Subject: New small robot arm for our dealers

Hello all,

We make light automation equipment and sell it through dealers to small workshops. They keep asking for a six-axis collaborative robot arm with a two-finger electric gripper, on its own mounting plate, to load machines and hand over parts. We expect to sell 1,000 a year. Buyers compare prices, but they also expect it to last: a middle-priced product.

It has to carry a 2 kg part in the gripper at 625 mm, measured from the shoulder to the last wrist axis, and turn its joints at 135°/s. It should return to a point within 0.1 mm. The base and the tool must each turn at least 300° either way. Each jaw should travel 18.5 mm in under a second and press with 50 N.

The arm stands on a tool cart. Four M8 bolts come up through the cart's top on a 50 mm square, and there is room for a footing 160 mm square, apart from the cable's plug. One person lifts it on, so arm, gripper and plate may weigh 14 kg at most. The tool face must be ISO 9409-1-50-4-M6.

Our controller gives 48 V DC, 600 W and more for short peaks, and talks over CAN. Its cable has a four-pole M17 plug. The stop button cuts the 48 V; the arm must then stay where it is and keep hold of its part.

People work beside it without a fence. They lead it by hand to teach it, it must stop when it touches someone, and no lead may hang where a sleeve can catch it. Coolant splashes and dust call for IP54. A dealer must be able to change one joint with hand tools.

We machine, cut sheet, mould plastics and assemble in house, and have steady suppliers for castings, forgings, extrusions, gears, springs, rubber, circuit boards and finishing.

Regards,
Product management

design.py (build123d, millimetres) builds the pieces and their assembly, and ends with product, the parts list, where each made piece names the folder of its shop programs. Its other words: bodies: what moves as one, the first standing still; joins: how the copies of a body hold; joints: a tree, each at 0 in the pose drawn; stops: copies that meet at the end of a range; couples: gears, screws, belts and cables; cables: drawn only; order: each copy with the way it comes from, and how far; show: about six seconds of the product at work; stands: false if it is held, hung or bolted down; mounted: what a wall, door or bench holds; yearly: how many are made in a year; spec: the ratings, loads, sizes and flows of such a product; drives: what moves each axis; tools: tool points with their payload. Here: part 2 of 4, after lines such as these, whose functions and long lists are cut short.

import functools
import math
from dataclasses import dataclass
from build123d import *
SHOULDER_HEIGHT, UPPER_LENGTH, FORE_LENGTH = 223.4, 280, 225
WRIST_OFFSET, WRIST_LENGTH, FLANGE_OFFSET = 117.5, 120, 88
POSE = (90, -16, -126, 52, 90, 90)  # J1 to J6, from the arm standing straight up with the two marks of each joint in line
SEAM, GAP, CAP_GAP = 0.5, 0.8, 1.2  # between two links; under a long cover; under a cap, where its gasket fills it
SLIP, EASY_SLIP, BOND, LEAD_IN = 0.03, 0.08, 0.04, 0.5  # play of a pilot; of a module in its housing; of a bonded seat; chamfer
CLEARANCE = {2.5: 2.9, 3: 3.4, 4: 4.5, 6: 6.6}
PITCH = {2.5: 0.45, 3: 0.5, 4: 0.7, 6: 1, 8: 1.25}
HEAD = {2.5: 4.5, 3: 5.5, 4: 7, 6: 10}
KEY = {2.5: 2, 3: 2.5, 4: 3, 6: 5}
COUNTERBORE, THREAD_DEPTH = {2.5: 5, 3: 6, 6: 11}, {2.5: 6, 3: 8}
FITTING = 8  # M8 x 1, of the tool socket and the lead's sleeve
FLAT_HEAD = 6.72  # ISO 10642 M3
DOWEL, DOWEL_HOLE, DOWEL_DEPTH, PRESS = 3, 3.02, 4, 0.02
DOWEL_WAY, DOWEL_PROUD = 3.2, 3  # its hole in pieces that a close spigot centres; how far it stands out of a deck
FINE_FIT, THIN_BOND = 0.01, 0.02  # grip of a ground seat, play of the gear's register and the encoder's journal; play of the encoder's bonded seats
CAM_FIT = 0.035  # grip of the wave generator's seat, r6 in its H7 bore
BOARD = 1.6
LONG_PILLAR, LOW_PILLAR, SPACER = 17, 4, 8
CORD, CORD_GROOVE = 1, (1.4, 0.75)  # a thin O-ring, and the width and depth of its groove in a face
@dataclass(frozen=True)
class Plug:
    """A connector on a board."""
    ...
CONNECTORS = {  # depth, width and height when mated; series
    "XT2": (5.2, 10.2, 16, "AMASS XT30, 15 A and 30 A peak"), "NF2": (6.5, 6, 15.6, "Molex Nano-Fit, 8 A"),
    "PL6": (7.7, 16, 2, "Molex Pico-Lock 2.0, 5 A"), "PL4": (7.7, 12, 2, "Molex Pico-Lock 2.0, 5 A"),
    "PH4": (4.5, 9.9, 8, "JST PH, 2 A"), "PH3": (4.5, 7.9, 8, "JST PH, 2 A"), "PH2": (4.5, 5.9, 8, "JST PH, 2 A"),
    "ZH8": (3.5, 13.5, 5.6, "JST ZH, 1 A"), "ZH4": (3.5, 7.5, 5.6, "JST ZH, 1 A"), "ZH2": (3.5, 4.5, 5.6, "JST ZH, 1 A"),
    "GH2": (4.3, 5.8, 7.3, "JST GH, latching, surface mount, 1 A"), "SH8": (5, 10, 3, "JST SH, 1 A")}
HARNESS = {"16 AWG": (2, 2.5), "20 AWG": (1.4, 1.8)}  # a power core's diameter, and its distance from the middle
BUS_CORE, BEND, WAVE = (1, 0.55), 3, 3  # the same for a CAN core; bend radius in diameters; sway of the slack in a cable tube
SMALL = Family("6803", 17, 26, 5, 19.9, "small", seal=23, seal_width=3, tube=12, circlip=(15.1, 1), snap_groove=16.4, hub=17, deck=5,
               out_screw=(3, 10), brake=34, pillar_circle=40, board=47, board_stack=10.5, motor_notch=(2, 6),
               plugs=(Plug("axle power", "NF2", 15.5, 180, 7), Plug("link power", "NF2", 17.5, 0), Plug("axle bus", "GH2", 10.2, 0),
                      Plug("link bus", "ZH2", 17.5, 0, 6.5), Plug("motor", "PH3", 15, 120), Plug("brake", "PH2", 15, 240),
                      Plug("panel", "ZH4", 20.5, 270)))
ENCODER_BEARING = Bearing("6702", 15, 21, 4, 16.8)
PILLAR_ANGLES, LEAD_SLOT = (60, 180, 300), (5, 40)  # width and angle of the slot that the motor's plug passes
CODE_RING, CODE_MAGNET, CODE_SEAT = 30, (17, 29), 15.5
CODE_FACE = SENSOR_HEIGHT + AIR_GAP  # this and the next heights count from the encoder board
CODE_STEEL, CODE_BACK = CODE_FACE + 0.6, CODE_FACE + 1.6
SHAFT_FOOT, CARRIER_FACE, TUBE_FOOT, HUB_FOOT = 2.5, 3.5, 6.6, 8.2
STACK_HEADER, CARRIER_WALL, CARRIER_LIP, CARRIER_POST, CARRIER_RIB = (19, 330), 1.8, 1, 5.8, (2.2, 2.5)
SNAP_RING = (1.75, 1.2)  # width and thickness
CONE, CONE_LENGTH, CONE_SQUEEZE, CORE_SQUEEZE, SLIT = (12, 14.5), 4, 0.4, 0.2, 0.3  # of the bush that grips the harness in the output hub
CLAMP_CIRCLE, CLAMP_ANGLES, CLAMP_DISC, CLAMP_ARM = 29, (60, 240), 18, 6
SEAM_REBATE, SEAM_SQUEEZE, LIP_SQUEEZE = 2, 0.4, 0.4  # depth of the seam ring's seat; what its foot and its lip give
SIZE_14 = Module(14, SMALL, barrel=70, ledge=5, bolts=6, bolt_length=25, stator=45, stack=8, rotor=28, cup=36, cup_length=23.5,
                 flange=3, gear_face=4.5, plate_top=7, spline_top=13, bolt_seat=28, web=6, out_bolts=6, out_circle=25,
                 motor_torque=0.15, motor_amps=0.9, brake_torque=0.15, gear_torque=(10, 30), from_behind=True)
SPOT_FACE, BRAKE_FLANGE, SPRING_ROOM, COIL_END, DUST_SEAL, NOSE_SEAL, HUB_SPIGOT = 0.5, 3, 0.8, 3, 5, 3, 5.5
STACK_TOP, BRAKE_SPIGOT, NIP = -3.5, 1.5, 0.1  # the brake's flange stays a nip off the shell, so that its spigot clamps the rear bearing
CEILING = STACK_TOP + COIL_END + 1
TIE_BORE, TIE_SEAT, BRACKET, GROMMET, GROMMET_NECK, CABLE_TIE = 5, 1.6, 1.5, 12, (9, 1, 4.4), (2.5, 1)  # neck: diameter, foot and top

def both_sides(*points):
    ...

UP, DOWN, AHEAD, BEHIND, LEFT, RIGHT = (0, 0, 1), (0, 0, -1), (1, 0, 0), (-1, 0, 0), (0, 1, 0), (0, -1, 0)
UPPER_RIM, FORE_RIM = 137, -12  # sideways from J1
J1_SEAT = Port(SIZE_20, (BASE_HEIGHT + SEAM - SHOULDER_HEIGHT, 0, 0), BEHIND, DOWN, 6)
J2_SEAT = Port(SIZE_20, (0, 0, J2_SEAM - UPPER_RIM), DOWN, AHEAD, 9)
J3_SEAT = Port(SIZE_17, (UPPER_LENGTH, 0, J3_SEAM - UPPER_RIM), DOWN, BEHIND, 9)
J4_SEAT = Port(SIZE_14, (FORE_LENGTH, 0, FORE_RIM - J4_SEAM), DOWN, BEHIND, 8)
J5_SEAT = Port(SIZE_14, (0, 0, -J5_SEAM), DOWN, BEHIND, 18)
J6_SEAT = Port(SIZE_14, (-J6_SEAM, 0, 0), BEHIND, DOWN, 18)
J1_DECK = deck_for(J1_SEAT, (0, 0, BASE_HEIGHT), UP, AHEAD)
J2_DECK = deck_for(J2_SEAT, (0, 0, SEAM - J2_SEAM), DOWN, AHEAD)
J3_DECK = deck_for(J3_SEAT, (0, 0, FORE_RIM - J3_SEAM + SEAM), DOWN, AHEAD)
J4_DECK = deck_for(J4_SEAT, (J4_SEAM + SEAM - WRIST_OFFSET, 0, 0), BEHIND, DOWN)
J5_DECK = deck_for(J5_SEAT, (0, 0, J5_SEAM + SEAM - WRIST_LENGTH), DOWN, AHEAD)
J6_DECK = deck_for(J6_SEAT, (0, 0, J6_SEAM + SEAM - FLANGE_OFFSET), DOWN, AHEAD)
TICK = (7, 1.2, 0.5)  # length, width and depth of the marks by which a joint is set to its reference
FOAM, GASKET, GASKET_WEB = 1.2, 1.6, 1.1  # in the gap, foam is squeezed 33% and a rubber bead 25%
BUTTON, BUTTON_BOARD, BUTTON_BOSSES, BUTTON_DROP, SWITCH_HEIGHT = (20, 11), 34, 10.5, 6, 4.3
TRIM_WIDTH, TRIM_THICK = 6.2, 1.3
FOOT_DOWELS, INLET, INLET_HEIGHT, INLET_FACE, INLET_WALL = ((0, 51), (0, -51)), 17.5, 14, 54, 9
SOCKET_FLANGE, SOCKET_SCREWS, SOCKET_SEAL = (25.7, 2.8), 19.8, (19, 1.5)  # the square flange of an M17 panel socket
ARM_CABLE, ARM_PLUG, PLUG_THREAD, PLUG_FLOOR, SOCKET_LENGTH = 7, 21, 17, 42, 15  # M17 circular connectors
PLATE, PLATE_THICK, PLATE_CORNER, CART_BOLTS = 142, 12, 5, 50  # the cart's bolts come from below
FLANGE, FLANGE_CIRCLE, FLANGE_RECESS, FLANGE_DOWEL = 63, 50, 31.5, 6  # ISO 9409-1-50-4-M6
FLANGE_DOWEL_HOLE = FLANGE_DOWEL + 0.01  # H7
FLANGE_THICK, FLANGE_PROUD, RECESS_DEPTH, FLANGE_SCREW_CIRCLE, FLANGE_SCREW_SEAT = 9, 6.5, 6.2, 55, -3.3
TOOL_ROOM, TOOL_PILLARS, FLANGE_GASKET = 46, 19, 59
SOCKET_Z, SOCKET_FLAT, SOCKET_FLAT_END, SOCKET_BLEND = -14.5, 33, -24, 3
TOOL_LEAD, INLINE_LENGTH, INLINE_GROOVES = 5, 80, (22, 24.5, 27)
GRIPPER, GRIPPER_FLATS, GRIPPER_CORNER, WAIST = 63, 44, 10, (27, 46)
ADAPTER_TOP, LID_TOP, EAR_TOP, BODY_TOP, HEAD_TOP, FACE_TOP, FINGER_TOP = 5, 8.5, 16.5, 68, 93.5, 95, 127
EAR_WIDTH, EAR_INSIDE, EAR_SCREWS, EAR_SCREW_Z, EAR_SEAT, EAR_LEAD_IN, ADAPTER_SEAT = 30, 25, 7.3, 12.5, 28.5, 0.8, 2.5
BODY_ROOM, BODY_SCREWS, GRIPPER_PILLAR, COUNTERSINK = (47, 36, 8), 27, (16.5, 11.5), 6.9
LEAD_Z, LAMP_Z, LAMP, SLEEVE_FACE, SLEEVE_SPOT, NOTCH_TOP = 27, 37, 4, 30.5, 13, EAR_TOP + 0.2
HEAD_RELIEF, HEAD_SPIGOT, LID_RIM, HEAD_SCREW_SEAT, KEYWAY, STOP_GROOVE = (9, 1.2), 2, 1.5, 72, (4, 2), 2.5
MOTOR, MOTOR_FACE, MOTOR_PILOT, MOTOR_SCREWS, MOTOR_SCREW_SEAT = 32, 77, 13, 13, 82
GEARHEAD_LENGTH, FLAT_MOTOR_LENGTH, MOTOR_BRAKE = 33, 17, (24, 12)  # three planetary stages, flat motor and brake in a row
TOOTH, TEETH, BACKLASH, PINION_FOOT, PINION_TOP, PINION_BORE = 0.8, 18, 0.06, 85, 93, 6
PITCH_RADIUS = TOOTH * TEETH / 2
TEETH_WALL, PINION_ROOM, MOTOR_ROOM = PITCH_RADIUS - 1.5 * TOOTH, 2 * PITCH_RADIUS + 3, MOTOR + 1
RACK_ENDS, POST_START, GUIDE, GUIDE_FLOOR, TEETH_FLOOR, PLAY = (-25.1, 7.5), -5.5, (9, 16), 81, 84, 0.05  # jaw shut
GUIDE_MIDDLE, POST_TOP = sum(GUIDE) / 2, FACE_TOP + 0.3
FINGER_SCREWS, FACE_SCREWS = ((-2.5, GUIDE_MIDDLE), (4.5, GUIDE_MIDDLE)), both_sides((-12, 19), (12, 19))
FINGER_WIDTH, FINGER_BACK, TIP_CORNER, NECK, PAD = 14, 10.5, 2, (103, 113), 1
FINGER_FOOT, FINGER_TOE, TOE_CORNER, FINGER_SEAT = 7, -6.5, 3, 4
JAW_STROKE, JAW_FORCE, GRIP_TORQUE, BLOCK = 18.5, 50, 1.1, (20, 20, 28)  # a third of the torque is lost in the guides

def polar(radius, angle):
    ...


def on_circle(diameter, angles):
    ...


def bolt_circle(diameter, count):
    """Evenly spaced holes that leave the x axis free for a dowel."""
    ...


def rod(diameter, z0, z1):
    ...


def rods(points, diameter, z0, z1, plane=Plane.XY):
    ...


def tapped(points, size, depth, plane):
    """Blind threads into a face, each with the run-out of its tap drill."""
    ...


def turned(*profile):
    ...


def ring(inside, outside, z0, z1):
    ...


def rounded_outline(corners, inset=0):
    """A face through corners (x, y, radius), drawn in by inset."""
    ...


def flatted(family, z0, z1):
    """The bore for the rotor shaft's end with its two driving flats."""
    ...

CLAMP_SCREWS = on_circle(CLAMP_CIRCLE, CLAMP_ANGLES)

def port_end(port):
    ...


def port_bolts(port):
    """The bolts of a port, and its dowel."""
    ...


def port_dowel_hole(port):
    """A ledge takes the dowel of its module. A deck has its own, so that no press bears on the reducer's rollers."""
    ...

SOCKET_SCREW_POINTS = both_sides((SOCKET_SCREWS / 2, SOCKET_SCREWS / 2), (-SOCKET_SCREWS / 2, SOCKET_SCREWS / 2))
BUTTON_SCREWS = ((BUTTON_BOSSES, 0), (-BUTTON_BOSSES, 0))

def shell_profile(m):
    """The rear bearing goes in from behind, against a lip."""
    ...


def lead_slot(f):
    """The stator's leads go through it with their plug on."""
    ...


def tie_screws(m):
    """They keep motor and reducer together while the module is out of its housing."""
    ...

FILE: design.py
def stack_holes(m, z0, z1):
    """The bolts, the tie screws and the dowel that pass through the stack of a module."""
    return (rods(bolt_circle(m.bolt_circle, m.bolts), CLEARANCE[3], z0, z1) + rods(tie_screws(m), CLEARANCE[2.5], z0, z1)
            + rods([(m.bolt_circle / 2, 0)], DOWEL_WAY, z0, z1))


def make_motor_shell(m):
    with BuildPart() as shell:
        add(turned(*shell_profile(m)))
        add(ring(m.family.boss, m.stator - 2, m.floor, m.boss_top), mode=Mode.SUBTRACT)  # room for the coils' ends
        add(stack_holes(m, 0, m.flange), mode=Mode.SUBTRACT)
        add(rods(tie_screws(m), TIE_BORE, 0, TIE_SEAT), mode=Mode.SUBTRACT)
        add(rods(on_circle(m.family.pillar_circle, PILLAR_ANGLES), 2.5, m.rear, m.floor), mode=Mode.SUBTRACT)
        extrude(Pos(0, 0, m.rear) * lead_slot(m.family), m.floor - m.rear, UP, mode=Mode.SUBTRACT)
    return shell.part


def plate_profile(m):
    """Its spigot centres the gear over 2.1 mm or more. The front bearing floats in it, under the wave spring."""
    f = m.family
    return ((f.seat, m.front_bearing, LEAD_IN), (f.boss, m.front_bearing, 0.3), (f.boss, CEILING), (m.stator - SLIP, CEILING, 0.3),
            (m.stator - SLIP, m.flange), (m.reducer, m.flange, 0.2), (m.reducer, m.gear_face, 0.2), (m.register - FINE_FIT, m.gear_face),
            (m.register - FINE_FIT, m.plate_top, 0.2), (f.seal, m.plate_top, LEAD_IN), (f.seal, m.seal_foot), (f.seat, m.seal_foot))


def make_bearing_plate(m):
    with BuildPart() as plate:
        add(turned(*plate_profile(m)))
        add(stack_holes(m, m.flange, m.gear_face), mode=Mode.SUBTRACT)
    return plate.part


def ground_seats(m):
    """Diameter, start and end of the journals (k5), the wave generator's seat (r6) and the seal's track."""
    f = m.family
    return ((f.journal + FINE_FIT, m.flats_top, m.shoulder), (f.journal + FINE_FIT, m.front_bearing, m.cam_foot),
            (f.shaft_end + CAM_FIT, m.cam_foot, m.stub_top), (f.nose - 0.1, m.stub_top, m.nose_top))


def shaft_profile(m):
    f, (_, journal, stub, nose) = m.family, (seat[0] for seat in ground_seats(m))
    bore, end, seat, collar = f.tube + 1, f.shaft_end - BOND, f.magnet_seat - BOND, f.magnet_seat + 1.5
    return ((bore, m.shaft_foot), (end, m.shaft_foot, 0.3), (end, m.flats_top), (journal, m.flats_top, 0.3), (journal, m.shoulder),
            (seat, m.shoulder, 0.3), (seat, STACK_TOP), (collar, STACK_TOP), (collar, m.front_bearing), (journal, m.front_bearing),
            (journal, m.cam_foot, 0.25), (stub, m.cam_foot), (stub, m.stub_top, 0.3), (nose, m.stub_top), (nose, m.nose_top, 0.3), (bore, m.nose_top))


def shaft_grooves(m):
    """Diameter, start and end of the grooves for the rear bearing's snap ring and the wave generator's DIN 471 circlip."""
    groove, clip = m.family.circlip
    return (m.family.snap_groove, m.rear_bearing, m.rear_bearing - SNAP_RING[1] - 0.1), (groove, m.spline_top, m.spline_top + clip + 0.1)


def make_rotor_shaft(m):
    with BuildPart() as shaft:
        add(turned(*shaft_profile(m)))
        add([ring(groove, 30, z0, z1) for groove, z0, z1 in shaft_grooves(m)], mode=Mode.SUBTRACT)
        for z0, z1 in ((m.shaft_foot, m.flats_top), (m.cam_foot, m.stub_top)):
            with BuildSketch(Plane.XY.offset(z0)):
                Rectangle(30, 30)
                Rectangle(30, m.family.flats - BOND, mode=Mode.SUBTRACT)
            extrude(amount=z1 - z0, mode=Mode.SUBTRACT)
    return shaft.part


def output_hub_profile(f):
    """Slides into the reducer's output ring, whose face is z = 0, and is bonded with retaining compound, so that no press bears on the rollers.
    It pilots the next link, and carries the cable tube and the bush's cone."""
    spigot, bore, cone_foot = f.hub_seat - BOND, f.tube - 2, f.hub_top - CONE_LENGTH
    floor = [(diameter, cone_foot) for diameter in sorted({CONE[0], bore}, reverse=True)]
    return ((f.tube_end, -HUB_SPIGOT, 0.3), (spigot, -HUB_SPIGOT, LEAD_IN), (spigot, 0), (f.hub - SLIP, 0), (f.hub - SLIP, f.hub_top, LEAD_IN),
            (CONE[1], f.hub_top), *floor, (bore, f.tube_top), (f.tube_end, f.tube_top))


def make_output_hub(f):
    return turned(*output_hub_profile(f))


def encoder_hub_profile(f):
    """Slides on the cable tube's rear end, and is bonded with a feeler between sensor and code ring: it bottoms on nothing.
    The ring's seat and collar are turned with the journal, so the bearing alone centres the ring."""
    journal, seat, collar, bore = ENCODER_BEARING.journal - FINE_FIT, CODE_SEAT - THIN_BOND, CODE_SEAT + 1, f.tube - 2
    return ((f.tube_end, CODE_FACE, 0.3), (collar, CODE_FACE), (collar, CODE_STEEL), (seat, CODE_STEEL), (seat, CODE_BACK), (journal, CODE_BACK),
            (journal, HUB_FOOT, 0.3), (bore, HUB_FOOT, 0.6), (bore, HUB_FOOT - 1), (f.tube_end, HUB_FOOT - 1))


def make_encoder_hub(f):
    return turned(*encoder_hub_profile(f))


def tube_profile(m):
    f = m.family
    bore, rear, front, foot, top = f.tube - 2, f.tube_end - THIN_BOND, f.tube_end + 2 * PRESS, m.encoder_back - TUBE_FOOT, m.face + f.tube_top
    return ((bore, foot), (rear, foot, 0.3), (rear, foot + 6.5), (f.tube, foot + 7), (f.tube, top - 7.5), (front, top - 7), (front, top, 0.3),
            (bore, top))


def make_cable_tube(m):
    return turned(*tube_profile(m))


CARRIER_SEAT, CARRIER_FLOOR = ENCODER_BEARING.seat + THIN_BOND, CARRIER_FACE + ENCODER_BEARING.width
CARRIER_RING = ENCODER_BEARING.seat + 2 * CARRIER_WALL


def carrier_opening():
    bore, top = ENCODER_BEARING.seat - 2 * CARRIER_LIP, CARRIER_FLOOR + CARRIER_LIP
    return turned((0, CARRIER_FLOOR), (bore + 0.1, CARRIER_FLOOR), (bore, top), (0, top))


def make_board_carrier(f, stock=0):
    """Spaces the two boards, and holds the bearing that keeps the output's code ring true, bonded against a lip on the drive board's side.
    stock: left in the seat, to be bored."""
    top, posts, hole = CARRIER_FLOOR + CARRIER_LIP, on_circle(f.pillar_circle, PILLAR_ANGLES), CLEARANCE[2.5]
    with BuildPart() as carrier:
        add(turned((CARRIER_SEAT - stock, CARRIER_FACE, 0.3), (CARRIER_RING, CARRIER_FACE), (CARRIER_RING - 0.3, top, LEAD_IN), (0, top),
                   (0, CARRIER_FLOOR), (CARRIER_SEAT - 1.7 * stock, CARRIER_FLOOR)))
        add(carrier_opening(), mode=Mode.SUBTRACT)
        with BuildSketch(Plane.XY.offset(CARRIER_FACE)):
            with PolarLocations(CARRIER_RING / 2 - 1, len(posts), PILLAR_ANGLES[0]):
                Rectangle((f.pillar_circle - CARRIER_RING - CARRIER_POST) / 2 + 2, CARRIER_RIB[0], align=(Align.MIN, Align.CENTER))
        extrude(amount=CARRIER_RIB[1], taper=3)
        with Locations(posts):
            add(turned((hole + 0.2, 0), (CARRIER_POST - 0.2, 0), (CARRIER_POST, CARRIER_FACE), (CARRIER_POST - 0.3, f.board_stack),
                       (hole + 0.3, f.board_stack), (hole, CARRIER_FACE)))
    return carrier.part


def make_seam_ring(m):
    """Shuts a seam. Its foot is squeezed between the reducer and a rebate in the housing's mouth, which is z = 0;
    its greased lip runs on the end face of the next link, and splashes press it shut."""
    bore, wall, root, lip = m.reducer - SEAM_SQUEEZE, m.rebate + SEAM_SQUEEZE, -SEAM_REBATE / 2, m.reducer
    return turned((bore, -SEAM_REBATE), (wall, -SEAM_REBATE, 0.3), (wall, root), (lip + 2.2, root), (lip + 4.4, SEAM - 0.1),
                  (lip + 3.2, SEAM + LIP_SQUEEZE), (bore, root))


# ================================================================ bought parts of the joint modules
def make_stator(m):
    with BuildPart() as stator:
        add(ring(m.rotor + 1, m.stator - BOND, m.stack_foot, STACK_TOP))
        with BuildSketch(Plane.XY.offset(m.stack_foot - COIL_END)):  # twelve coils
            with PolarLocations((m.rotor + m.stator - 2) / 4, 12):
                RectangleRounded((m.stator - m.rotor) / 2 - 3.5, m.rotor / 4, 1.5)
        extrude(amount=m.stack + 2 * COIL_END)
    return stator.part


def make_magnet_rotor(m):
    return ring(m.family.magnet_seat, m.rotor, m.stack_foot, STACK_TOP)


def make_circular_spline(m):
    (width, depth), cord = CORD_GROOVE, m.gear_seal + CORD
    with BuildPart() as spline:
        add(turned((m.register, m.gear_face, 0.2), (m.reducer, m.gear_face), (m.reducer, m.spline_top), (m.cup + 0.2, m.spline_top),
                   (m.cup + 0.2, m.cam_foot), (m.register, m.cam_foot)))
        add(ring(cord - width, cord + width, m.gear_face, m.gear_face + depth), mode=Mode.SUBTRACT)  # for the O-ring that keeps its grease in
        add(rods(bolt_circle(m.bolt_circle, m.bolts), CLEARANCE[3], m.gear_face, m.spline_top), mode=Mode.SUBTRACT)
        add(rods([(m.bolt_circle / 2, 0)], DOWEL - PRESS, m.gear_face, m.spline_top), mode=Mode.SUBTRACT)
        add(rods(tie_screws(m), 2.5, m.gear_face, m.spline_top), mode=Mode.SUBTRACT)
    return spline.part


def make_flexspline(m):
    bore, boss, foot = m.family.nose_seal, m.family.nose_seal + 6, m.cup_top - NOSE_SEAL - LEAD_IN
    return turned((m.cup - 1.6, m.cam_foot), (m.cup, m.cam_foot), (m.cup, m.cup_top - 0.5), (boss, m.cup_top - 0.5), (boss, m.cup_top),
                  (bore, m.cup_top), (bore, foot, LEAD_IN), (boss, foot), (boss, m.cup_top - 1), (m.cup - 1, m.cup_top - 1),
                  (m.cup - 1, m.spline_top), (m.cup - 1.6, m.spline_top))


def make_wave_generator(m):
    with BuildPart() as cam:
        add(rod(m.cup - 1.7, m.cam_foot, m.spline_top))
        add(ring(m.cup - 9, m.cup - 4, m.spline_top - 1, m.spline_top), mode=Mode.SUBTRACT)  # the ball track of its flexible bearing
        add(flatted(m.family, m.cam_foot, m.spline_top), mode=Mode.SUBTRACT)
    return cam.part


def make_circlip(f):
    """Holds the wave generator against the pull of the cup."""
    groove, thickness = f.circlip
    eyes = both_sides((groove / 2 + 1.5, 2.6))
    with BuildPart() as clip:
        with BuildSketch():
            with Locations((-0.5, 0)):
                Circle(groove / 2 + 1.8)
            with Locations(eyes):
                Circle(1.9)
                Circle(0.85, mode=Mode.SUBTRACT)
            Circle(groove / 2, mode=Mode.SUBTRACT)
            Rectangle(groove, 1.8, align=(Align.MIN, Align.CENTER), mode=Mode.SUBTRACT)
        extrude(amount=thickness)
    return clip.part


def make_snap_ring(f):
    """Holds the rear bearing's inner ring against the shaft's shoulder."""
    with BuildPart() as clip:
        with BuildSketch():
            Circle(f.snap_groove / 2 + SNAP_RING[0])
            Circle(f.snap_groove / 2, mode=Mode.SUBTRACT)
            Rectangle(f.journal, 2, align=(Align.MIN, Align.CENTER), mode=Mode.SUBTRACT)
        extrude(amount=SNAP_RING[1])
    return clip.part


def roller_track(m, diameter):
    middle = m.bolt_seat - 4
    return (diameter, middle - 2.2), (diameter + 4.4, middle), (diameter, middle + 2.2)


def make_cross_roller_outer(m):
    bore, relief, foot, top = m.race + 0.1, m.bolt_circle - 7, m.bolt_seat - 9, m.face - 0.5
    with BuildPart() as outer:
        add(turned((relief, m.spline_top), (relief, foot), (bore, foot), *roller_track(m, bore), (bore, top), (m.collar, top, 1),
                   (m.collar, m.bolt_seat), (m.reducer, m.bolt_seat, LEAD_IN), (m.reducer, m.spline_top)))
        add(rods(bolt_circle(m.bolt_circle, m.bolts), 3 if m.from_behind else CLEARANCE[3], m.spline_top, m.bolt_seat), mode=Mode.SUBTRACT)
    return outer.part


def make_cross_roller_inner(m):
    foot, bore = m.bolt_seat - 9, m.family.hub_seat
    with BuildPart() as inner:
        add(turned((m.cup + 2, foot), (m.race, foot), *roller_track(m, m.race), (m.race, m.face, 0.3), (bore, m.face, 0.3),
                   (bore, m.cup_top), (m.cup + 2, m.cup_top)))
        add(rods(bolt_circle(m.out_circle, m.out_bolts), m.family.out_screw[0], m.cup_top, m.face), mode=Mode.SUBTRACT)
        add(rods([(m.out_circle / 2, 0)], DOWEL_HOLE, m.face - DOWEL_DEPTH, m.face), mode=Mode.SUBTRACT)
    return inner.part


def harness_cores(gauge):
    """Diameter, place across the harness, colour and plug of each core."""
    (power, outer), (bus, inner) = HARNESS[gauge], BUS_CORE
    return (power, -outer, "red", "power"), (bus, -inner, "green", "bus"), (bus, inner, "yellow", "bus"), (power, outer, "black", "power")


def core_holes(gauge, z0, z1):
    return [Pos(0, y) * rod(core - CORE_SQUEEZE, z0, z1) for core, y, _, _ in harness_cores(gauge)]


def make_cable_grommet(gauge):
    """Keeps twist and pull off the drive board's plugs: a cable tie draws its neck tight on the cores."""
    barb, foot, (neck, flange, top) = -BRACKET - 0.2, -5, GROMMET_NECK
    with BuildPart() as grommet:
        add(turned((0, foot), (GROMMET, foot, 0.3), (GROMMET, barb - 1.5), (GROMMET + 0.8, barb), (GROMMET + 0.3, barb), (GROMMET + 0.3, 0),
                   (GROMMET + 3, 0), (GROMMET + 3, flange, 0.3), (neck, flange), (neck, top - 0.8), (neck + 1, top - 0.8), (neck + 1, top), (0, top)))
        add(core_holes(gauge, foot, top), mode=Mode.SUBTRACT)
    return grommet.part


def make_cable_tie():
    (width, thick), bore = CABLE_TIE, GROMMET_NECK[0] - 2 * CORE_SQUEEZE
    with BuildPart() as tie:
        add(ring(bore, bore + 2 * thick, 0, width))
        with Locations((0, -bore / 2 - 0.8)):
            Box(4.5, 3.5, 4.5, align=(Align.CENTER, Align.MAX, Align.MIN))
    return tie.part


def bush_body():
    foot, top = (diameter + 2 * CONE_SQUEEZE for diameter in CONE)
    return turned((0, -CONE_LENGTH - 0.5), (foot, -CONE_LENGTH - 0.5), (top, -0.5), (top, 0), (0, 0))


def make_cable_bush(gauge):
    """Keeps twist and pull off the next plug: the clamp wedges it into the output hub's cone, where it closes on the cores.
    They are laid in through its slit."""
    with BuildPart() as bush:
        add(bush_body())
        add(core_holes(gauge, 0, -2 * CONE_LENGTH), mode=Mode.SUBTRACT)
        with Locations((0, -HARNESS[gauge][1])):
            Box(SLIT, CONE[1], 4 * CONE_LENGTH, align=(Align.CENTER, Align.MIN, Align.CENTER), mode=Mode.SUBTRACT)
    return bush.part


def make_cable_clamp():
    with BuildPart() as clamp:
        with BuildSketch():
            SlotCenterToCenter(CLAMP_CIRCLE, CLAMP_ARM, rotation=CLAMP_ANGLES[0])
            Circle(CLAMP_DISC / 2)
            Circle(CONE[0] / 2, mode=Mode.SUBTRACT)
            with Locations(CLAMP_SCREWS):
                Circle(CLEARANCE[2.5] / 2, mode=Mode.SUBTRACT)
        extrude(amount=BRACKET)
    return clamp.part


def bracket_screws(f):
    return on_circle(f.pillar_circle, PILLAR_ANGLES[::2])


def make_harness_bracket(f):
    with BuildPart() as bracket:
        with BuildSketch():
            for x, y in bracket_screws(f):
                SlotCenterPoint((x / 2, y / 2), (x, y), 6.5)
            Circle(GROMMET / 2 + 2)
            Circle(GROMMET / 2, mode=Mode.SUBTRACT)
            with Locations(bracket_screws(f)):
                Circle(CLEARANCE[2.5] / 2, mode=Mode.SUBTRACT)
        extrude(amount=BRACKET)
    return bracket.part


def make_spacer():
    return ring(2.7, 5, 0, SPACER)


def make_dust_seal(m):
    return make_lip_seal(m.collar, m.seal_seat, DUST_SEAL)


def ball_track(f, diameter):
    depth = (f.inner_ring - f.journal) / 4
    return (diameter, f.width / 2 - depth), (diameter - 2 * depth, f.width / 2), (diameter, f.width / 2 + depth)


def make_bearing_inner(f):
    return turned((f.journal, 0, 0.3), (f.inner_ring, 0), *ball_track(f, f.inner_ring), (f.inner_ring, f.width), (f.journal, f.width, 0.3))


def make_bearing_outer(f):
    """With its balls and shields."""
    bore, shield = f.inner_ring + 0.1, f.seat - 3
    return turned((bore, 0.3), (shield, 0.3), (shield, 0), (f.seat, 0, 0.3), (f.seat, f.width, 0.3), (shield, f.width), (shield, f.width - 0.3),
                  (bore, f.width - 0.3), *ball_track(f, bore)[::-1])


def make_wave_spring(f):
    return ring(f.lip + 0.5, f.seat - 0.5, 0, SPRING_ROOM)


def make_lip_seal(shaft, bore, width):
    return turned((shaft + 1, 0.5), (bore - 1, 0.5), (bore - 1, 0), (bore + 0.2, 0, 0.2), (bore + 0.2, width), (bore - 1.2, width),
                  (bore - 1.2, 1.3), (shaft + 2, 1.3), (shaft + 1, width), (shaft - 0.2, width - 0.5))


def make_brake(f):
    """Spring-applied: magnet body, armature and end plate, with the disc's slot between the last two. Its spigot bears on the rear bearing."""
    bore = f.journal + 1
    with BuildPart() as brake:
        add(turned((bore, -0.4), (f.lip, -0.4), (f.lip, BRAKE_SPIGOT), (f.seat - SLIP, BRAKE_SPIGOT, 0.2), (f.seat - SLIP, 0), (f.board, 0),
                   (f.board, -BRAKE_FLANGE), (f.brake, -BRAKE_FLANGE), (f.brake, -10), (f.brake - 2, -10), (f.brake - 2, -10.3),
                   (f.brake, -10.3), (f.brake, -11.65), (bore, -11.65)))
        add(rods(on_circle(f.brake - 3, PILLAR_ANGLES), 2.6, -11, -14))
        add(ring(bore, f.brake, -14.7, -13.25))
        add(rods(on_circle(f.pillar_circle, PILLAR_ANGLES), CLEARANCE[2.5], 0, -BRAKE_FLANGE), mode=Mode.SUBTRACT)
        with BuildSketch():  # a notch for the motor's leads
            with Locations(Rot(0, 0, -f.plug("motor").angle) * Pos(f.brake / 2 + 0.2, 0)):
                Rectangle(12, f.motor_notch[1], align=(Align.MIN, Align.CENTER))
        extrude(amount=-BRAKE_FLANGE, mode=Mode.SUBTRACT)
    return brake.part


def make_brake_disc(f):
    with BuildPart() as disc:
        add(rod(f.brake - 6.5, -13.2, -11.7))
        add(flatted(f, -14, -11), mode=Mode.SUBTRACT)
    return disc.part


def code_ring(bore):
    """The magnet on its steel back; the encoder board's face is z = 0."""
    with BuildPart() as code:
        add(ring(*CODE_MAGNET, CODE_FACE, CODE_STEEL))
        add(ring(bore, CODE_RING, CODE_STEEL, CODE_BACK))
    return code.part


def make_motor_code_ring(f):
    """Bonded on the shaft's flats while a gauge on the pillars' ends holds it at its height."""
    with BuildPart() as code:
        add(code_ring(f.tube + 1))
        add(ring(f.tube + 1, f.shaft_end + 3, CODE_BACK, SHAFT_FOOT + 2.3))
        add(flatted(f, SHAFT_FOOT - 0.3, 2 * SHAFT_FOOT), mode=Mode.SUBTRACT)
    return code.part


def make_output_code_ring():
    return code_ring(CODE_SEAT)


# ================================================================ boards
def joint_board_outline(f):
    with BuildSketch() as outline:
        Circle(f.board / 2)
        Circle((f.tube + 1) / 2, mode=Mode.SUBTRACT)
        for name, (depth, width) in (("motor", f.motor_notch), ("brake", (2, 5))):
            with Locations(Rot(0, 0, f.plug(name).angle) * Pos(f.board / 2, 0)):
                RectangleRounded(2 * depth, width, 1.2, mode=Mode.SUBTRACT)
    return outline.face()


def tool_board_outline():
    with BuildSketch() as outline:
        Circle(TOOL_ROOM / 2 - 0.5)
        with Locations((17, 0)):
            Rectangle(10, TOOL_ROOM, align=(Align.MIN, Align.CENTER), mode=Mode.SUBTRACT)
        with Locations((-1.5, 0)):
            SlotOverall(13, 10, mode=Mode.SUBTRACT)  # the harness's plug passes it, and its cores bend clear of the edge
    return outline.face()


def button_board_outline():
    return Face(Wire.make_circle(BUTTON_BOARD / 2))


def room_outline(inset=0):
    with BuildSketch() as outline:
        RectangleRounded(BODY_ROOM[0] - 2 * inset, BODY_ROOM[1] - 2 * inset, BODY_ROOM[2] - inset)
    return outline.face()


TOOL_BOARD_SCREWS, GRIPPER_BOARD_SCREWS = both_sides((0, TOOL_PILLARS)), (GRIPPER_PILLAR, (-GRIPPER_PILLAR[0], -GRIPPER_PILLAR[1]))
TOOL_PLUGS = (Plug("harness", "PL4", 13, 180), Plug("socket", "SH8", 13.5, 0))
GRIPPER_PLUGS = (Plug("lead", "PH4", 17.5, 180, -8.5), Plug("motor", "ZH8", 18, 0), Plug("brake", "PH2", 17.5, 180, 3),
                 Plug("lamp", "ZH2", 17.5, 0, -11))  # round the motor's brake
BUTTON_PLUG = Plug("panel", "ZH4", 11, 70)


def bare_board(outline, screws, hole=2.7):
    with BuildPart() as board:
        extrude(outline, BOARD, UP)
        add(rods(screws, hole, 0, BOARD), mode=Mode.SUBTRACT)
    return board.part


def make_drive_board(f):
    with BuildPart() as board:
        add(bare_board(joint_board_outline(f), on_circle(f.pillar_circle, PILLAR_ANGLES)))
        for plug in (plug for plug in f.plugs if plug.kind == "XT2"):
            add(rods(both_sides((0, 2.5)), 1.8, 0, BOARD, Plane(plug.place)), mode=Mode.SUBTRACT)  # for its power pins
    return board.part


def make_encoder_board(f):
    return bare_board(joint_board_outline(f), on_circle(f.pillar_circle, PILLAR_ANGLES))


def make_tool_board():
    return bare_board(tool_board_outline(), TOOL_BOARD_SCREWS)


def make_button_board():
    return bare_board(button_board_outline(), BUTTON_SCREWS)


def make_gripper_board():
    return bare_board(room_outline(1), GRIPPER_BOARD_SCREWS)


def make_connector(kind):
    """A keyed header with its latched plug in it."""
    depth, width, height, _ = CONNECTORS[kind]
    with BuildPart() as connector:
        Box(depth, width, 0.75 * height, align=(Align.CENTER, Align.CENTER, Align.MIN))
        Box(depth - 1, width - 1.2, height, align=(Align.CENTER, Align.CENTER, Align.MIN))
        Box(depth / 2, width / 3, height, align=(Align.MIN, Align.CENTER, Align.MIN))
    return connector.part


def make_stacking_header(f):
    with BuildPart() as header:
        Box(3.4, 5.1, f.board_stack, align=(Align.CENTER, Align.CENTER, Align.MIN))
    return header.part


def make_tact_switch():
    with BuildPart() as switch:
        Box(6, 6, 3.5, align=(Align.CENTER, Align.CENTER, Align.MIN))
        add(rod(3.5, 0, SWITCH_HEIGHT))
    return switch.part


# ================================================================ tool ring and flange
TOOL_FLOOR = J6_DECK.mouth[2] + port_end(J6_DECK)
FLANGE_BOLTS, FLANGE_PIN = bolt_circle(FLANGE_CIRCLE, 4), [(FLANGE_CIRCLE / 2, 0)]
FLANGE_SCREWS = bolt_circle(FLANGE_SCREW_CIRCLE, 8)[::2]

RING_PIN = [(-FLANGE_SCREW_CIRCLE / 2, 0)]  # clocks the flange to J6
SOCKET_PLANE = Plane((SOCKET_FLAT, 0, SOCKET_Z), (0, 1, 0), AHEAD)
TOOL_TICK_PLANE = Plane((0, -SIZE_14.radius, J6_DECK.mouth[2] + TRIM_WIDTH + TICK[0] / 2 + 0.5), UP, RIGHT)  # J6's mark


def tool_ring_profile():
    m, mouth = SIZE_14, J6_DECK.mouth[2]
    spigot, deck, seat = m.barrel - 2 * TRIM_THICK, mouth + J6_DECK.depth, FLANGE - SLIP + EASY_SLIP
    return ((m.sleeve, mouth, LEAD_IN), (spigot, mouth, 0.3), (spigot, mouth + TRIM_WIDTH), (m.barrel, mouth + TRIM_WIDTH),
            (m.barrel, -FLANGE_PROUD, 1), (seat, -FLANGE_PROUD, 0.3),
            (seat, -FLANGE_THICK), (TOOL_ROOM, -FLANGE_THICK, 0.3), (TOOL_ROOM, TOOL_FLOOR), (SMALL.hub, TOOL_FLOOR),
            (SMALL.hub, deck, LEAD_IN), (m.seal_seat, deck), (m.seal_seat, deck - DUST_SEAL, LEAD_IN), (m.sleeve, deck - DUST_SEAL))


def make_tool_ring():
    bolts, dowel = port_bolts(J6_DECK)
    with BuildPart() as tool:
        add(turned(*tool_ring_profile()))
        for points, diameter in ((bolts, CLEARANCE[3]), (dowel, port_dowel_hole(J6_DECK)), (TOOL_BOARD_SCREWS, 2.5)):
            add(rods(points, diameter, TOOL_FLOOR, TOOL_FLOOR - SMALL.deck), mode=Mode.SUBTRACT)
        add(rods(CLAMP_SCREWS, 2.5, -J6_DECK.depth, -port_end(J6_DECK), J6_DECK.plane), mode=Mode.SUBTRACT)
        add(tapped(FLANGE_SCREWS, 3, THREAD_DEPTH[3], Plane.XY.offset(-FLANGE_THICK)), mode=Mode.SUBTRACT)
        for diameter, depth in ((DOWEL - PRESS, DOWEL_DEPTH), (DOWEL - 0.2, DOWEL_DEPTH + 1)):
            add(rods(RING_PIN, diameter, -FLANGE_THICK, -FLANGE_THICK - depth), mode=Mode.SUBTRACT)
        with BuildSketch(Plane.XZ):
            with Locations((SOCKET_FLAT, SOCKET_FLAT_END)):
                RectangleRounded(10, 30, SOCKET_BLEND, align=Align.MIN)
        extrude(amount=20, both=True, mode=Mode.SUBTRACT)
        add(SOCKET_PLANE.location * rod(FITTING, 0, -12), mode=Mode.SUBTRACT)
        with BuildSketch(TOOL_TICK_PLANE):
            SlotOverall(*TICK[:2])
        extrude(amount=-TICK[2], taper=45, mode=Mode.SUBTRACT)
    return tool.part


def make_flange_gasket():
    """A whole disc: it shuts the flange's through holes off from the tool board."""
    with BuildPart() as gasket:
        with BuildSketch():
            Circle(FLANGE_GASKET / 2 - 0.3)
            with Locations(FLANGE_SCREWS + RING_PIN):
                Circle(2.2, mode=Mode.SUBTRACT)
        extrude(amount=FOAM)
    return gasket.part


def tool_flange_profile():
    return ((0, GAP - FLANGE_THICK), (FLANGE_GASKET, GAP - FLANGE_THICK), (FLANGE_GASKET, -FLANGE_THICK), (FLANGE - SLIP, -FLANGE_THICK, LEAD_IN),
            (FLANGE - SLIP, 0, LEAD_IN), (FLANGE_RECESS, 0, LEAD_IN), (FLANGE_RECESS, -RECESS_DEPTH), (0, -RECESS_DEPTH))


def make_tool_flange():
    with BuildPart() as flange:
        add(turned(*tool_flange_profile()))
        for points, diameter in ((FLANGE_BOLTS, 6), (FLANGE_PIN, FLANGE_DOWEL_HOLE), (RING_PIN, DOWEL_HOLE), (FLANGE_SCREWS, CLEARANCE[3])):
            add(rods(points, diameter, 0, -FLANGE_THICK), mode=Mode.SUBTRACT)
        add(rods(FLANGE_SCREWS, COUNTERBORE[3], 0, FLANGE_SCREW_SEAT), mode=Mode.SUBTRACT)
    return flange.part


def make_tool_socket():
    """M8 circular socket, eight pins."""
    with BuildPart() as socket:
        with BuildSketch():
            RegularPolygon(5.5, 6, major_radius=False)
        extrude(amount=2.5)
        add(rod(8, -8, 9))
    return socket.part


def knurled(body, diameter, z0, z1):
    with BuildPart() as nut:
        add(body)
        with BuildSketch(Plane.XY.offset(z0)):
            with PolarLocations(diameter / 2, 24):
                Rectangle(0.5, 0.5, rotation=45)
        extrude(amount=z1 - z0, mode=Mode.SUBTRACT)
    return nut.part


def make_tool_plug():
    with BuildPart() as plug:
        add(turned((0, 9), (8, 9), (8, 14.5), (11.5, 14.5), (11.5, 29, 1), (0, 29)))
        add(Plane((0, 0, 23), UP, AHEAD).location * turned((0, 0), (9, 0), (9, 20), (7, 25), (0, 25)))
    return plug.part


def make_tool_plug_nut():
    return knurled(turned((8, 4), (10.5, 4, 0.5), (10.5, 13, 0.5), (8, 13)), 10.5, 7, 13)


def make_inline_connector():
    grooves = [corner for z in INLINE_GROOVES for corner in ((14, z - 0.5), (13, z), (14, z + 0.5))]
    half = ((0, INLINE_LENGTH / 2 - 2), (TOOL_LEAD, INLINE_LENGTH / 2 - 2), (TOOL_LEAD, 0), (10, 0), (8.5, 3), (10, 13), (14, 20), *grooves,
            (14, 30), (11, 30))
    return turned(*half, *[(diameter, INLINE_LENGTH - z) for diameter, z in half[::-1]])


def make_inline_nut():
    """From the middle of the connector outward."""
    return knurled(turned((11, 0.3), (14.5, 0.3, 0.5), (14.5, 10, 0.5), (11, 10)), 14.5, 2, 8)


# ================================================================ gripper
BODY_SCREW_POINTS, MOTOR_SCREW_POINTS = ((BODY_SCREWS, 0), (-BODY_SCREWS, 0)), ((MOTOR_SCREWS, 0), (-MOTOR_SCREWS, 0))
EAR_SCREW_POINTS, STOP_PINS = ((EAR_SCREWS, 0), (-EAR_SCREWS, 0)), both_sides((0, GUIDE_MIDDLE))
EAR_PLANES = [Plane((0, 0, EAR_SCREW_Z), AHEAD, (0, side, 0)) for side in (1, -1)]
LEAD_PLANE, LAMP_PLANE = Plane((-SLEEVE_FACE, 0, LEAD_Z), UP, BEHIND), Plane((GRIPPER / 2, 0, LAMP_Z), UP, AHEAD)
BOTH_JAWS = (Rot(0, 0, 0), Rot(0, 0, 180))


def ear_outline(play=0):
    x, y = EAR_WIDTH / 2 + play, EAR_INSIDE - play
    return rounded_outline(((-x, y, 2.2), (x, y, 2.2), (x, 40, 0), (-x, 40, 0)))


def corner_centre(half):
    """The centre of the rounded edge between the round body and a flat."""
    y = half - GRIPPER_CORNER
    return math.sqrt((GRIPPER / 2 - GRIPPER_CORNER + 0.2) ** 2 - y**2), y


def flat_outline(half):
    """What is taken off one side of the round body to leave a flat with rounded edges."""
    x, y = corner_centre(half)
    grow = 1 + GRIPPER_CORNER / math.hypot(x, y)
    with BuildSketch() as outline:
        with BuildLine():
            TangentArc((-x, half), (-x * grow, y * grow), tangent=(-1, 0))
            Line((-x, half), (x, half))
            TangentArc((x, half), (x * grow, y * grow), tangent=(1, 0))
            Polyline((x * grow, y * grow), (36, 40), (-36, 40), (-x * grow, y * grow))
        make_face()
    return outline.face()


def waist_at(share):
    """Half width and height of the flat, so far along the S in which it runs out into the round."""
    rise = (1 - math.cos(share * 2.6)) / (1 - math.cos(2.6))
    return GRIPPER_FLATS / 2 + ((GRIPPER - GRIPPER_FLATS) / 2 + 0.1) * rise, WAIST[1] + (WAIST[0] - WAIST[1]) * share


def waist_cut():
    return Solid.make_loft([Pos(0, 0, z) * flat_outline(half).outer_wire() for half, z in (waist_at(k / 8) for k in range(9))])


def head_outline():
    with BuildSketch() as outline:
        Circle(GRIPPER / 2)
        add([side * flat_outline(GRIPPER_FLATS / 2) for side in BOTH_JAWS], mode=Mode.SUBTRACT)
    return outline.face()


def adapter_profile():
    """The play of its spigot in the ISO 9409-1 recess takes up the scatter of the dowel's place."""
    spigot = FLANGE_RECESS - EASY_SLIP
    return (20, -3, 0.3), (spigot, -3, LEAD_IN), (spigot, 0), (GRIPPER, 0, 0.3), (GRIPPER, EAR_TOP, 0.3), (20, EAR_TOP, 0.3)


def make_gripper_adapter():
    with BuildPart() as adapter:
        add(turned(*adapter_profile()))
        with BuildSketch(Plane.XY.offset(ADAPTER_TOP)):
            Circle(GRIPPER / 2 + 1)
            add([side * ear_outline() for side in BOTH_JAWS], mode=Mode.SUBTRACT)
        extrude(amount=EAR_TOP, dir=UP, mode=Mode.SUBTRACT)
        with BuildSketch(Plane.YZ):  # lead-in for the gripper
            with Locations((EAR_INSIDE, EAR_TOP), (-EAR_INSIDE, EAR_TOP)):
                RegularPolygon(EAR_LEAD_IN, 4)
        extrude(amount=EAR_WIDTH, both=True, mode=Mode.SUBTRACT)
        add(rods(FLANGE_BOLTS, COUNTERBORE[6], ADAPTER_SEAT, ADAPTER_TOP), mode=Mode.SUBTRACT)
        add(rods(FLANGE_BOLTS, CLEARANCE[6], 0, ADAPTER_TOP) + rods(FLANGE_PIN, FLANGE_DOWEL - PRESS, 0, ADAPTER_TOP), mode=Mode.SUBTRACT)
        for plane in EAR_PLANES:
            add(rods(EAR_SCREW_POINTS, CLEARANCE[3], EAR_INSIDE, EAR_SEAT, plane) + rods(EAR_SCREW_POINTS, COUNTERBORE[3], EAR_SEAT, GRIPPER, plane),
                mode=Mode.SUBTRACT)
    return adapter.part


def lid_outline():
    with BuildSketch() as outline:
        Circle(GRIPPER / 2)
        add([side * ear_outline(PLAY) for side in BOTH_JAWS], mode=Mode.SUBTRACT)
    return outline.face()


def make_gripper_lid():
    with BuildPart() as lid:
        extrude(Pos(0, 0, ADAPTER_TOP) * lid_outline(), LID_TOP - ADAPTER_TOP, UP)
        with BuildSketch(Plane.XY.offset(LID_TOP)):  # a rim that enters the body and carries the O-ring
            add(room_outline(PLAY))
            add(room_outline(LID_RIM), mode=Mode.SUBTRACT)
        extrude(amount=LID_RIM)
        add(rods(FLANGE_BOLTS, HEAD_RELIEF[0], ADAPTER_TOP, ADAPTER_TOP + HEAD_RELIEF[1]) + rods(GRIPPER_BOARD_SCREWS, 2.5, ADAPTER_TOP, LID_TOP),
            mode=Mode.SUBTRACT)
        with Locations([Pos(x, y, ADAPTER_TOP) * Rot(180, 0, 0) for x, y in BODY_SCREW_POINTS]):
            CounterSinkHole(CLEARANCE[3] / 2, COUNTERSINK / 2, counter_sink_angle=90)
    return lid.part


def make_gripper_body():
    with BuildPart() as body:
        add(rod(GRIPPER, LID_TOP, BODY_TOP))
        for side in BOTH_JAWS:
            extrude(side * Pos(0, 0, WAIST[1]) * flat_outline(GRIPPER_FLATS / 2), BODY_TOP, UP, mode=Mode.SUBTRACT)
            add(side * waist_cut(), mode=Mode.SUBTRACT)
            extrude(side * ear_outline(PLAY), NOTCH_TOP, UP, mode=Mode.SUBTRACT)
        extrude(room_outline(), BODY_TOP, UP, mode=Mode.SUBTRACT)
        for face in (Plane.XY.offset(BODY_TOP), Plane((0, 0, LID_TOP), AHEAD, DOWN)):
            add(tapped(BODY_SCREW_POINTS, 3, THREAD_DEPTH[3], face), mode=Mode.SUBTRACT)
            extrude(face * room_outline(PLAY - CORD_GROOVE[0]), CORD_GROOVE[1], -face.z_dir, mode=Mode.SUBTRACT)
        for plane in EAR_PLANES:
            add(rods(EAR_SCREW_POINTS, 3, 0, EAR_INSIDE, plane), mode=Mode.SUBTRACT)
        add([LEAD_PLANE.location * rod(FITTING, 0, -12), LEAD_PLANE.location * rod(SLEEVE_SPOT, 0, 5), LAMP_PLANE.location * rod(LAMP, 1, -12)],
            mode=Mode.SUBTRACT)
    return body.part


def make_gripper_seal():
    """An O-ring as it lies round the lid's rim or the head's spigot."""
    path = room_outline(PLAY - CORD / 2).outer_wire()
    with BuildPart() as seal:
        with BuildSketch(Plane(path @ 0, z_dir=path % 0)):
            Circle(CORD / 2)
        sweep(path=path)
    return seal.part


def make_gripper_head():
    with BuildPart() as head:
        extrude(Pos(0, 0, BODY_TOP) * head_outline(), HEAD_TOP - BODY_TOP, UP)
        extrude(Pos(0, 0, BODY_TOP) * room_outline(PLAY), HEAD_SPIGOT, DOWN)
        for inner, floor in ((GUIDE[0] - PLAY, GUIDE_FLOOR), (TEETH_WALL, TEETH_FLOOR)):
            with Locations([side * Pos(0, inner, floor) for side in BOTH_JAWS]):
                Box(GRIPPER, GUIDE[1] + PLAY - inner, 20, align=(Align.CENTER, Align.MIN, Align.MIN), mode=Mode.SUBTRACT)
        for diameter, z0, z1 in ((MOTOR_ROOM, 0, MOTOR_FACE), (MOTOR_PILOT, 0, HEAD_TOP), (PINION_ROOM, TEETH_FLOOR, HEAD_TOP)):
            add(rod(diameter, z0, z1), mode=Mode.SUBTRACT)
        for points, seat in ((MOTOR_SCREW_POINTS, MOTOR_SCREW_SEAT), (BODY_SCREW_POINTS, HEAD_SCREW_SEAT)):
            add(rods(points, CLEARANCE[3], 0, seat) + rods(points, COUNTERBORE[3], seat, HEAD_TOP), mode=Mode.SUBTRACT)
        add(tapped(FACE_SCREWS, 2.5, THREAD_DEPTH[2.5], Plane.XY.offset(HEAD_TOP)), mode=Mode.SUBTRACT)
        add(rods(STOP_PINS, DOWEL - PRESS, GUIDE_FLOOR, MOTOR_FACE), mode=Mode.SUBTRACT)
    return head.part


def make_face_plate():
    with BuildPart() as plate:
        with BuildSketch():
            add(head_outline())
            with Locations([side * Pos(POST_START - 0.5, GUIDE_MIDDLE) for side in BOTH_JAWS]):
                Rectangle(GRIPPER, GUIDE[1] - GUIDE[0] + 0.6, align=(Align.MIN, Align.CENTER), mode=Mode.SUBTRACT)
            with Locations(FACE_SCREWS):
                Circle(1.35, mode=Mode.SUBTRACT)
        extrude(amount=FACE_TOP - HEAD_TOP, dir=UP)
    return plate.part


def make_pinion():
    base, root, tip = PITCH_RADIUS * math.cos(math.radians(20)), PITCH_RADIUS - 1.25 * TOOTH, PITCH_RADIUS + TOOTH
    involute = lambda r: math.degrees(math.tan(math.acos(base / r)) - math.acos(base / r))
    half = lambda r: 90 / TEETH - math.degrees(BACKLASH / 2 / PITCH_RADIUS) + involute(PITCH_RADIUS) - involute(r)
    radii = [base + (tip - base) * k / 4 for k in range(5)]
    with BuildSketch() as tooth:
        with BuildLine():
            flanks = [Spline([polar(r, side * half(r)) for r in radii]) for side in (1, -1)]
            Line(flanks[0] @ 1, flanks[1] @ 1)
            Polyline(flanks[0] @ 0, polar(root - 0.2, half(base)), polar(root - 0.2, -half(base)), flanks[1] @ 0)
        make_face()
    with BuildPart() as pinion:
        with BuildSketch():
            Circle(root)
            with PolarLocations(0, TEETH):
                add(tooth.sketch)
            Circle(PINION_BORE / 2, mode=Mode.SUBTRACT)
            Rectangle(*KEYWAY, align=(Align.MIN, Align.CENTER), mode=Mode.SUBTRACT)  # DIN 6885 keyway
        extrude(amount=PINION_TOP - PINION_FOOT)
    return pinion.part


def stop_groove():
    """The stop pin meets its ends when the jaw is shut and when it is open."""
    with BuildSketch() as groove:
        with Locations((-JAW_STROKE / 2, GUIDE_MIDDLE)):
            SlotOverall(JAW_STROKE + DOWEL, DOWEL + 0.3)
    return groove.face()


def make_rack_jaw():
    """Its teeth and guide faces run in lithium grease with PTFE, NLGI 2."""
    (tail, nose), step, slope = RACK_ENDS, math.pi * TOOTH, math.tan(math.radians(20))
    gap = lambda height: step / 4 + BACKLASH / 2 + height * slope
    with BuildPart() as rack:
        for x, y, z0, z1 in ((tail, GUIDE[0], GUIDE_FLOOR + PLAY, HEAD_TOP - PLAY), (tail, PITCH_RADIUS - TOOTH, PINION_FOOT, HEAD_TOP - PLAY),
                             (POST_START, GUIDE[0], PINION_FOOT, POST_TOP)):
            with Locations((x, y, z0)):
                Box(nose - x, GUIDE[1] - y, z1 - z0, align=Align.MIN)
        with BuildSketch(Plane.XY.offset(TEETH_FLOOR)):
            with Locations([(k * step, PITCH_RADIUS) for k in range(-10, 4)]):
                Polygon((-gap(1), -1), (gap(1), -1), (gap(-1.25 * TOOTH), 1.25 * TOOTH), (-gap(-1.25 * TOOTH), 1.25 * TOOTH), align=None)
        extrude(amount=20, mode=Mode.SUBTRACT)
        extrude(Pos(0, 0, GUIDE_FLOOR) * stop_groove(), STOP_GROOVE, UP, mode=Mode.SUBTRACT)
        add(tapped(FINGER_SCREWS, 2.5, THREAD_DEPTH[2.5], Plane.XY.offset(POST_TOP)), mode=Mode.SUBTRACT)
    return rack.part


def finger_outline():
    neck = PAD + 5
    return rounded_outline(((PAD, POST_TOP, 0), (FINGER_BACK, POST_TOP, 0), (FINGER_BACK, FINGER_TOP, 5), (PAD, FINGER_TOP, 0), (PAD, NECK[1], 0),
                            (neck, NECK[1], 4), (neck, NECK[0], 4), (PAD, NECK[0], 0)))


def finger_sole():
    instep = FINGER_WIDTH / 2 + 0.5
    return rounded_outline(((PAD, 0, 0), (FINGER_BACK, 0, 0), (FINGER_BACK, GUIDE[1], TOE_CORNER), (FINGER_TOE, GUIDE[1], TOE_CORNER),
                            (FINGER_TOE, instep, 0), (PAD, instep, 0)))


def make_finger():
    with BuildPart() as finger:
        extrude(Plane.XZ * finger_outline(), FINGER_WIDTH / 2, both=True)
        with BuildSketch(Plane.YZ):
            RectangleRounded(FINGER_WIDTH, FINGER_TOP, TIP_CORNER, align=(Align.CENTER, Align.MIN))
        extrude(amount=FINGER_BACK, mode=Mode.INTERSECT)
        extrude(Pos(0, 0, POST_TOP) * finger_sole(), FINGER_FOOT, UP)
        for diameter, floor in ((CLEARANCE[2.5], 0), (COUNTERBORE[2.5], FINGER_SEAT)):
            add(rods(FINGER_SCREWS, diameter, POST_TOP + floor, POST_TOP + FINGER_FOOT), mode=Mode.SUBTRACT)
    return finger.part


def make_finger_pad():
    with BuildPart() as pad:
        with BuildSketch():
            RectangleRounded(FINGER_WIDTH - 1, FINGER_TOP - NECK[1] - 1, 1.5)
        extrude(amount=PAD)
    return pad.part


GEARHEAD_BACK = MOTOR_FACE - GEARHEAD_LENGTH
MOTOR_BACK = GEARHEAD_BACK - FLAT_MOTOR_LENGTH


def make_gear_motor():
    """Its face is bedded in flange sealant, which shuts the guides off from the board's room."""
    brake, back = MOTOR_BRAKE[0], MOTOR_BACK - MOTOR_BRAKE[1]
    with BuildPart() as motor:
        add(turned((0, back), (brake, back, 0.5), (brake, MOTOR_BACK), (MOTOR, MOTOR_BACK, 1), (MOTOR, MOTOR_FACE, 0.3), (MOTOR_PILOT - SLIP, MOTOR_FACE),
                   (MOTOR_PILOT - SLIP, MOTOR_FACE + 3, 0.3), (7.1, MOTOR_FACE + 3), (7.1, MOTOR_FACE - 8), (0, MOTOR_FACE - 8)))
        add(ring(MOTOR - 1, MOTOR + 1, GEARHEAD_BACK - 0.5, GEARHEAD_BACK), mode=Mode.SUBTRACT)
        add(rods(MOTOR_SCREW_POINTS, 3, MOTOR_FACE, MOTOR_FACE - 6), mode=Mode.SUBTRACT)
    return motor.part


def make_gear_motor_shaft():
    with BuildPart() as shaft:
        add(turned((0, MOTOR_FACE - 7.9), (7, MOTOR_FACE - 7.9), (7, PINION_FOOT), (PINION_BORE - SLIP, PINION_FOOT),
                   (PINION_BORE - SLIP, PINION_TOP, 0.3), (0, PINION_TOP)))
        with Locations((0, 0, PINION_FOOT + 1)):
            Box(3.8, 1.96, 6, align=(Align.MIN, Align.CENTER, Align.MIN))
    return shaft.part


def make_lead_sleeve():
    ribs = [corner for k in range(3) for corner in ((12 - k * 0.6, 3 + 3 * k), (9, 3 + 3 * k), (9, 4 + 3 * k), (11.4 - k * 0.6, 4 + 3 * k))]
    return turned((TOOL_LEAD, -7), (8, -7), (8, 0), (12, 0), *ribs, (10, 12), (TOOL_LEAD, 12))


def make_status_lamp():
    return turned((0, -8), (3.95, -8), (3.95, 0.3, 0.5), (0, 0.3))


def make_block():
    with BuildPart() as block:
        Box(*BLOCK, align=(Align.CENTER, Align.CENTER, Align.MIN))
    return block.part


# ================================================================ standard parts
def keyed(body, key, top, depth):
    with BuildPart() as screw:
        add(body)
        with BuildSketch(Plane.XY.offset(top)):
            RegularPolygon(key / 2, 6, major_radius=False)
        extrude(amount=-depth, mode=Mode.SUBTRACT)
    return screw.part


def make_cap_screw(d, length):
    return keyed(turned((0, -length), (d, -length, 0.12 * d), (d, 0), (HEAD[d], 0), (HEAD[d], d, 0.1 * d), (0, d)), KEY[d], d, 0.55 * d)


def make_button_screw(d, length):
    head, height, key = {2.5: (4.7, 1.4, 1.5), 6: (10.5, 3.3, 4)}[d]
    return keyed(turned((0, -length), (d, -length, 0.12 * d), (d, 0), (head, 0), (head, 0.15 * height), (0.9 * head, 0.4 * height),
                        (0.46 * head, height), (0, height)), key, height, 0.6 * height)


def make_countersunk_screw(length):
    return keyed(turned((0, -length), (3, -length, 0.3), (3, (3 - FLAT_HEAD) / 2), (FLAT_HEAD, 0), (0, 0)), 2, 0, 1.3)


def make_tapping_screw():
    return turned((0, -6.5), (0.4, -6.5), (2.2, -4.7), (2.2, 0), (4.2, 0), (4.2, 1.8, 0.7), (0, 1.8))


def make_dowel(d, length):
    return turned((0, 0), (d, 0, 0.3), (d, length, 0.3), (0, length))


def pillar_threads(length):
    """Length of the stud, and depth of the tapped hole."""
    return (6, 10) if length == LONG_PILLAR else (3.4, 3.2)


def make_pillar(length):
    stud, depth = pillar_threads(length)
    with BuildPart() as pillar:
        with BuildSketch():
            RegularPolygon(2, 6, major_radius=False)
        extrude(amount=length)
        add(rod(2.5, 0, -stud))
        add(rod(2.5, length, length - depth), mode=Mode.SUBTRACT)
    return pillar.part


def plug_pins(z0, z1):
    """Two for 48 V and two for the bus."""
    return rods(on_circle(8, (0, 180)), 2, z0, z1) + rods(on_circle(8, (90, 270)), 1, z0, z1)


def make_base_socket():
    """Goes in from outside with the first length of harness on it; four screws draw its flange onto an O-ring."""
    (side, thick), (bore, cord) = SOCKET_FLANGE, SOCKET_SEAL
    with BuildPart() as socket:
        with BuildSketch():
            RectangleRounded(side, side, 3)
            with Locations(SOCKET_SCREW_POINTS):
                Circle(1.35, mode=Mode.SUBTRACT)
        extrude(amount=thick)
        add(turned((0, -INLET_WALL), (PLUG_THREAD, -INLET_WALL, LEAD_IN), (PLUG_THREAD, SOCKET_LENGTH, LEAD_IN), (0, SOCKET_LENGTH)))
        add(ring(bore, bore + 2 * cord * CORD_GROOVE[0], 0, cord * CORD_GROOVE[1]), mode=Mode.SUBTRACT)
        add(plug_pins(SOCKET_LENGTH - 7, SOCKET_LENGTH), mode=Mode.SUBTRACT)
    return socket.part


def make_controller_plug():
    mouth = PLUG_FLOOR + 8
    with BuildPart() as plug:
        add(turned((0, 8), (ARM_CABLE, 8), (ARM_CABLE, 0), (10, 0), (12, 12), (18, 18), (18, 36), (15, 36), (15, 37), (ARM_PLUG, 37, 0.5),
                   (ARM_PLUG, mouth, 0.5), (PLUG_THREAD, mouth), (PLUG_THREAD, PLUG_FLOOR), (0, PLUG_FLOOR)))
        add(plug_pins(PLUG_FLOOR, mouth - 2))
    return plug.part


# ================================================================ where the links stand
BASE = Pos(0, 0, PLATE_THICK) * Rot(0, 0, 90)
AXIS_1 = Pos(0, 0, PLATE_THICK + SHOULDER_HEIGHT) * Rot(0, 0, POSE[0])
AXIS_2 = AXIS_1 * Rot(0, POSE[1], 0)
AXIS_3 = AXIS_2 * Pos(0, 0, UPPER_LENGTH) * Rot(0, POSE[2], 0)
AXIS_4 = AXIS_3 * Pos(0, WRIST_OFFSET, FORE_LENGTH) * Rot(0, POSE[3], 0)
AXIS_5 = AXIS_4 * Pos(0, 0, WRIST_LENGTH) * Rot(0, 0, POSE[4])
AXIS_6 = AXIS_5 * Pos(0, FLANGE_OFFSET, 0) * Rot(0, POSE[5], 0)
FRAME = {
    "base": BASE,
    "shoulder": AXIS_1 * Plane((0, 0, 0), UP, RIGHT).location,
    "upper arm": AXIS_2 * Plane((0, UPPER_RIM, 0), UP, LEFT).location,
    "forearm": AXIS_3 * Plane((0, FORE_RIM, 0), UP, RIGHT).location,
    "wrist 1": AXIS_4 * Plane((0, 0, 0), LEFT, DOWN).location,
    "wrist 2": AXIS_5 * Plane((0, 0, 0), RIGHT, UP).location,
    "tool": AXIS_6 * Plane((0, 0, 0), DOWN, LEFT).location,
}
LINKS, TOOL, OVER = list(FRAME), FRAME["tool"], Rot(180, 0, 0)
# each axis: its place and way, the link that holds its module, that link's seat, and the other link's deck
AXES = {"J1": (AXIS_1, UP, "shoulder", J1_SEAT, "base", J1_DECK), "J2": (AXIS_2, LEFT, "upper arm", J2_SEAT, "shoulder", J2_DECK),
        "J3": (AXIS_3, LEFT, "upper arm", J3_SEAT, "forearm", J3_DECK), "J4": (AXIS_4, LEFT, "forearm", J4_SEAT, "wrist 1", J4_DECK),
        "J5": (AXIS_5, UP, "wrist 1", J5_SEAT, "wrist 2", J5_DECK), "J6": (AXIS_6, LEFT, "wrist 2", J6_SEAT, "tool", J6_DECK)}

# ================================================================ parts list
WHITE, BLUE, SILVER, BLACK, GREY = "#f1f1ef paint", "#7198d0 paint", "aluminium", "#1c1d21 anodised aluminium", "#555b66 anodised aluminium"
CAST, ALLOY, STEEL = "aluminium A356", "aluminium 6061-T6", "alloy steel 42CrMo4"
PIECES = {}


def made(material, finish, *names):
    PIECES.update({name: {"folder": name.lower().replace(" ", "_"), "material": material, "finish": finish} for name in names})


def bought(name, what, material, finish, grams, **more):
    PIECES[name] = {"bought": what, "material": material, "finish": finish, "grams": grams, **more}


def threads(points, d, z0, z1, male=False, pitch=None):
    return [{"male": male, "d": d, "pitch": pitch or PITCH[d], "from": [x, y, z0], "to": [x, y, z1]} for x, y in points]


made(CAST, WHITE, "Base", "Shoulder housing", "Upper arm", "Forearm", "Wrist housing", "End housing")  # a heat treater tempers them to T6
made("ABS", BLUE, "Shoulder cap", "Upper arm cover", "Forearm cover", "Wrist cap", "End cap", "Button panel")
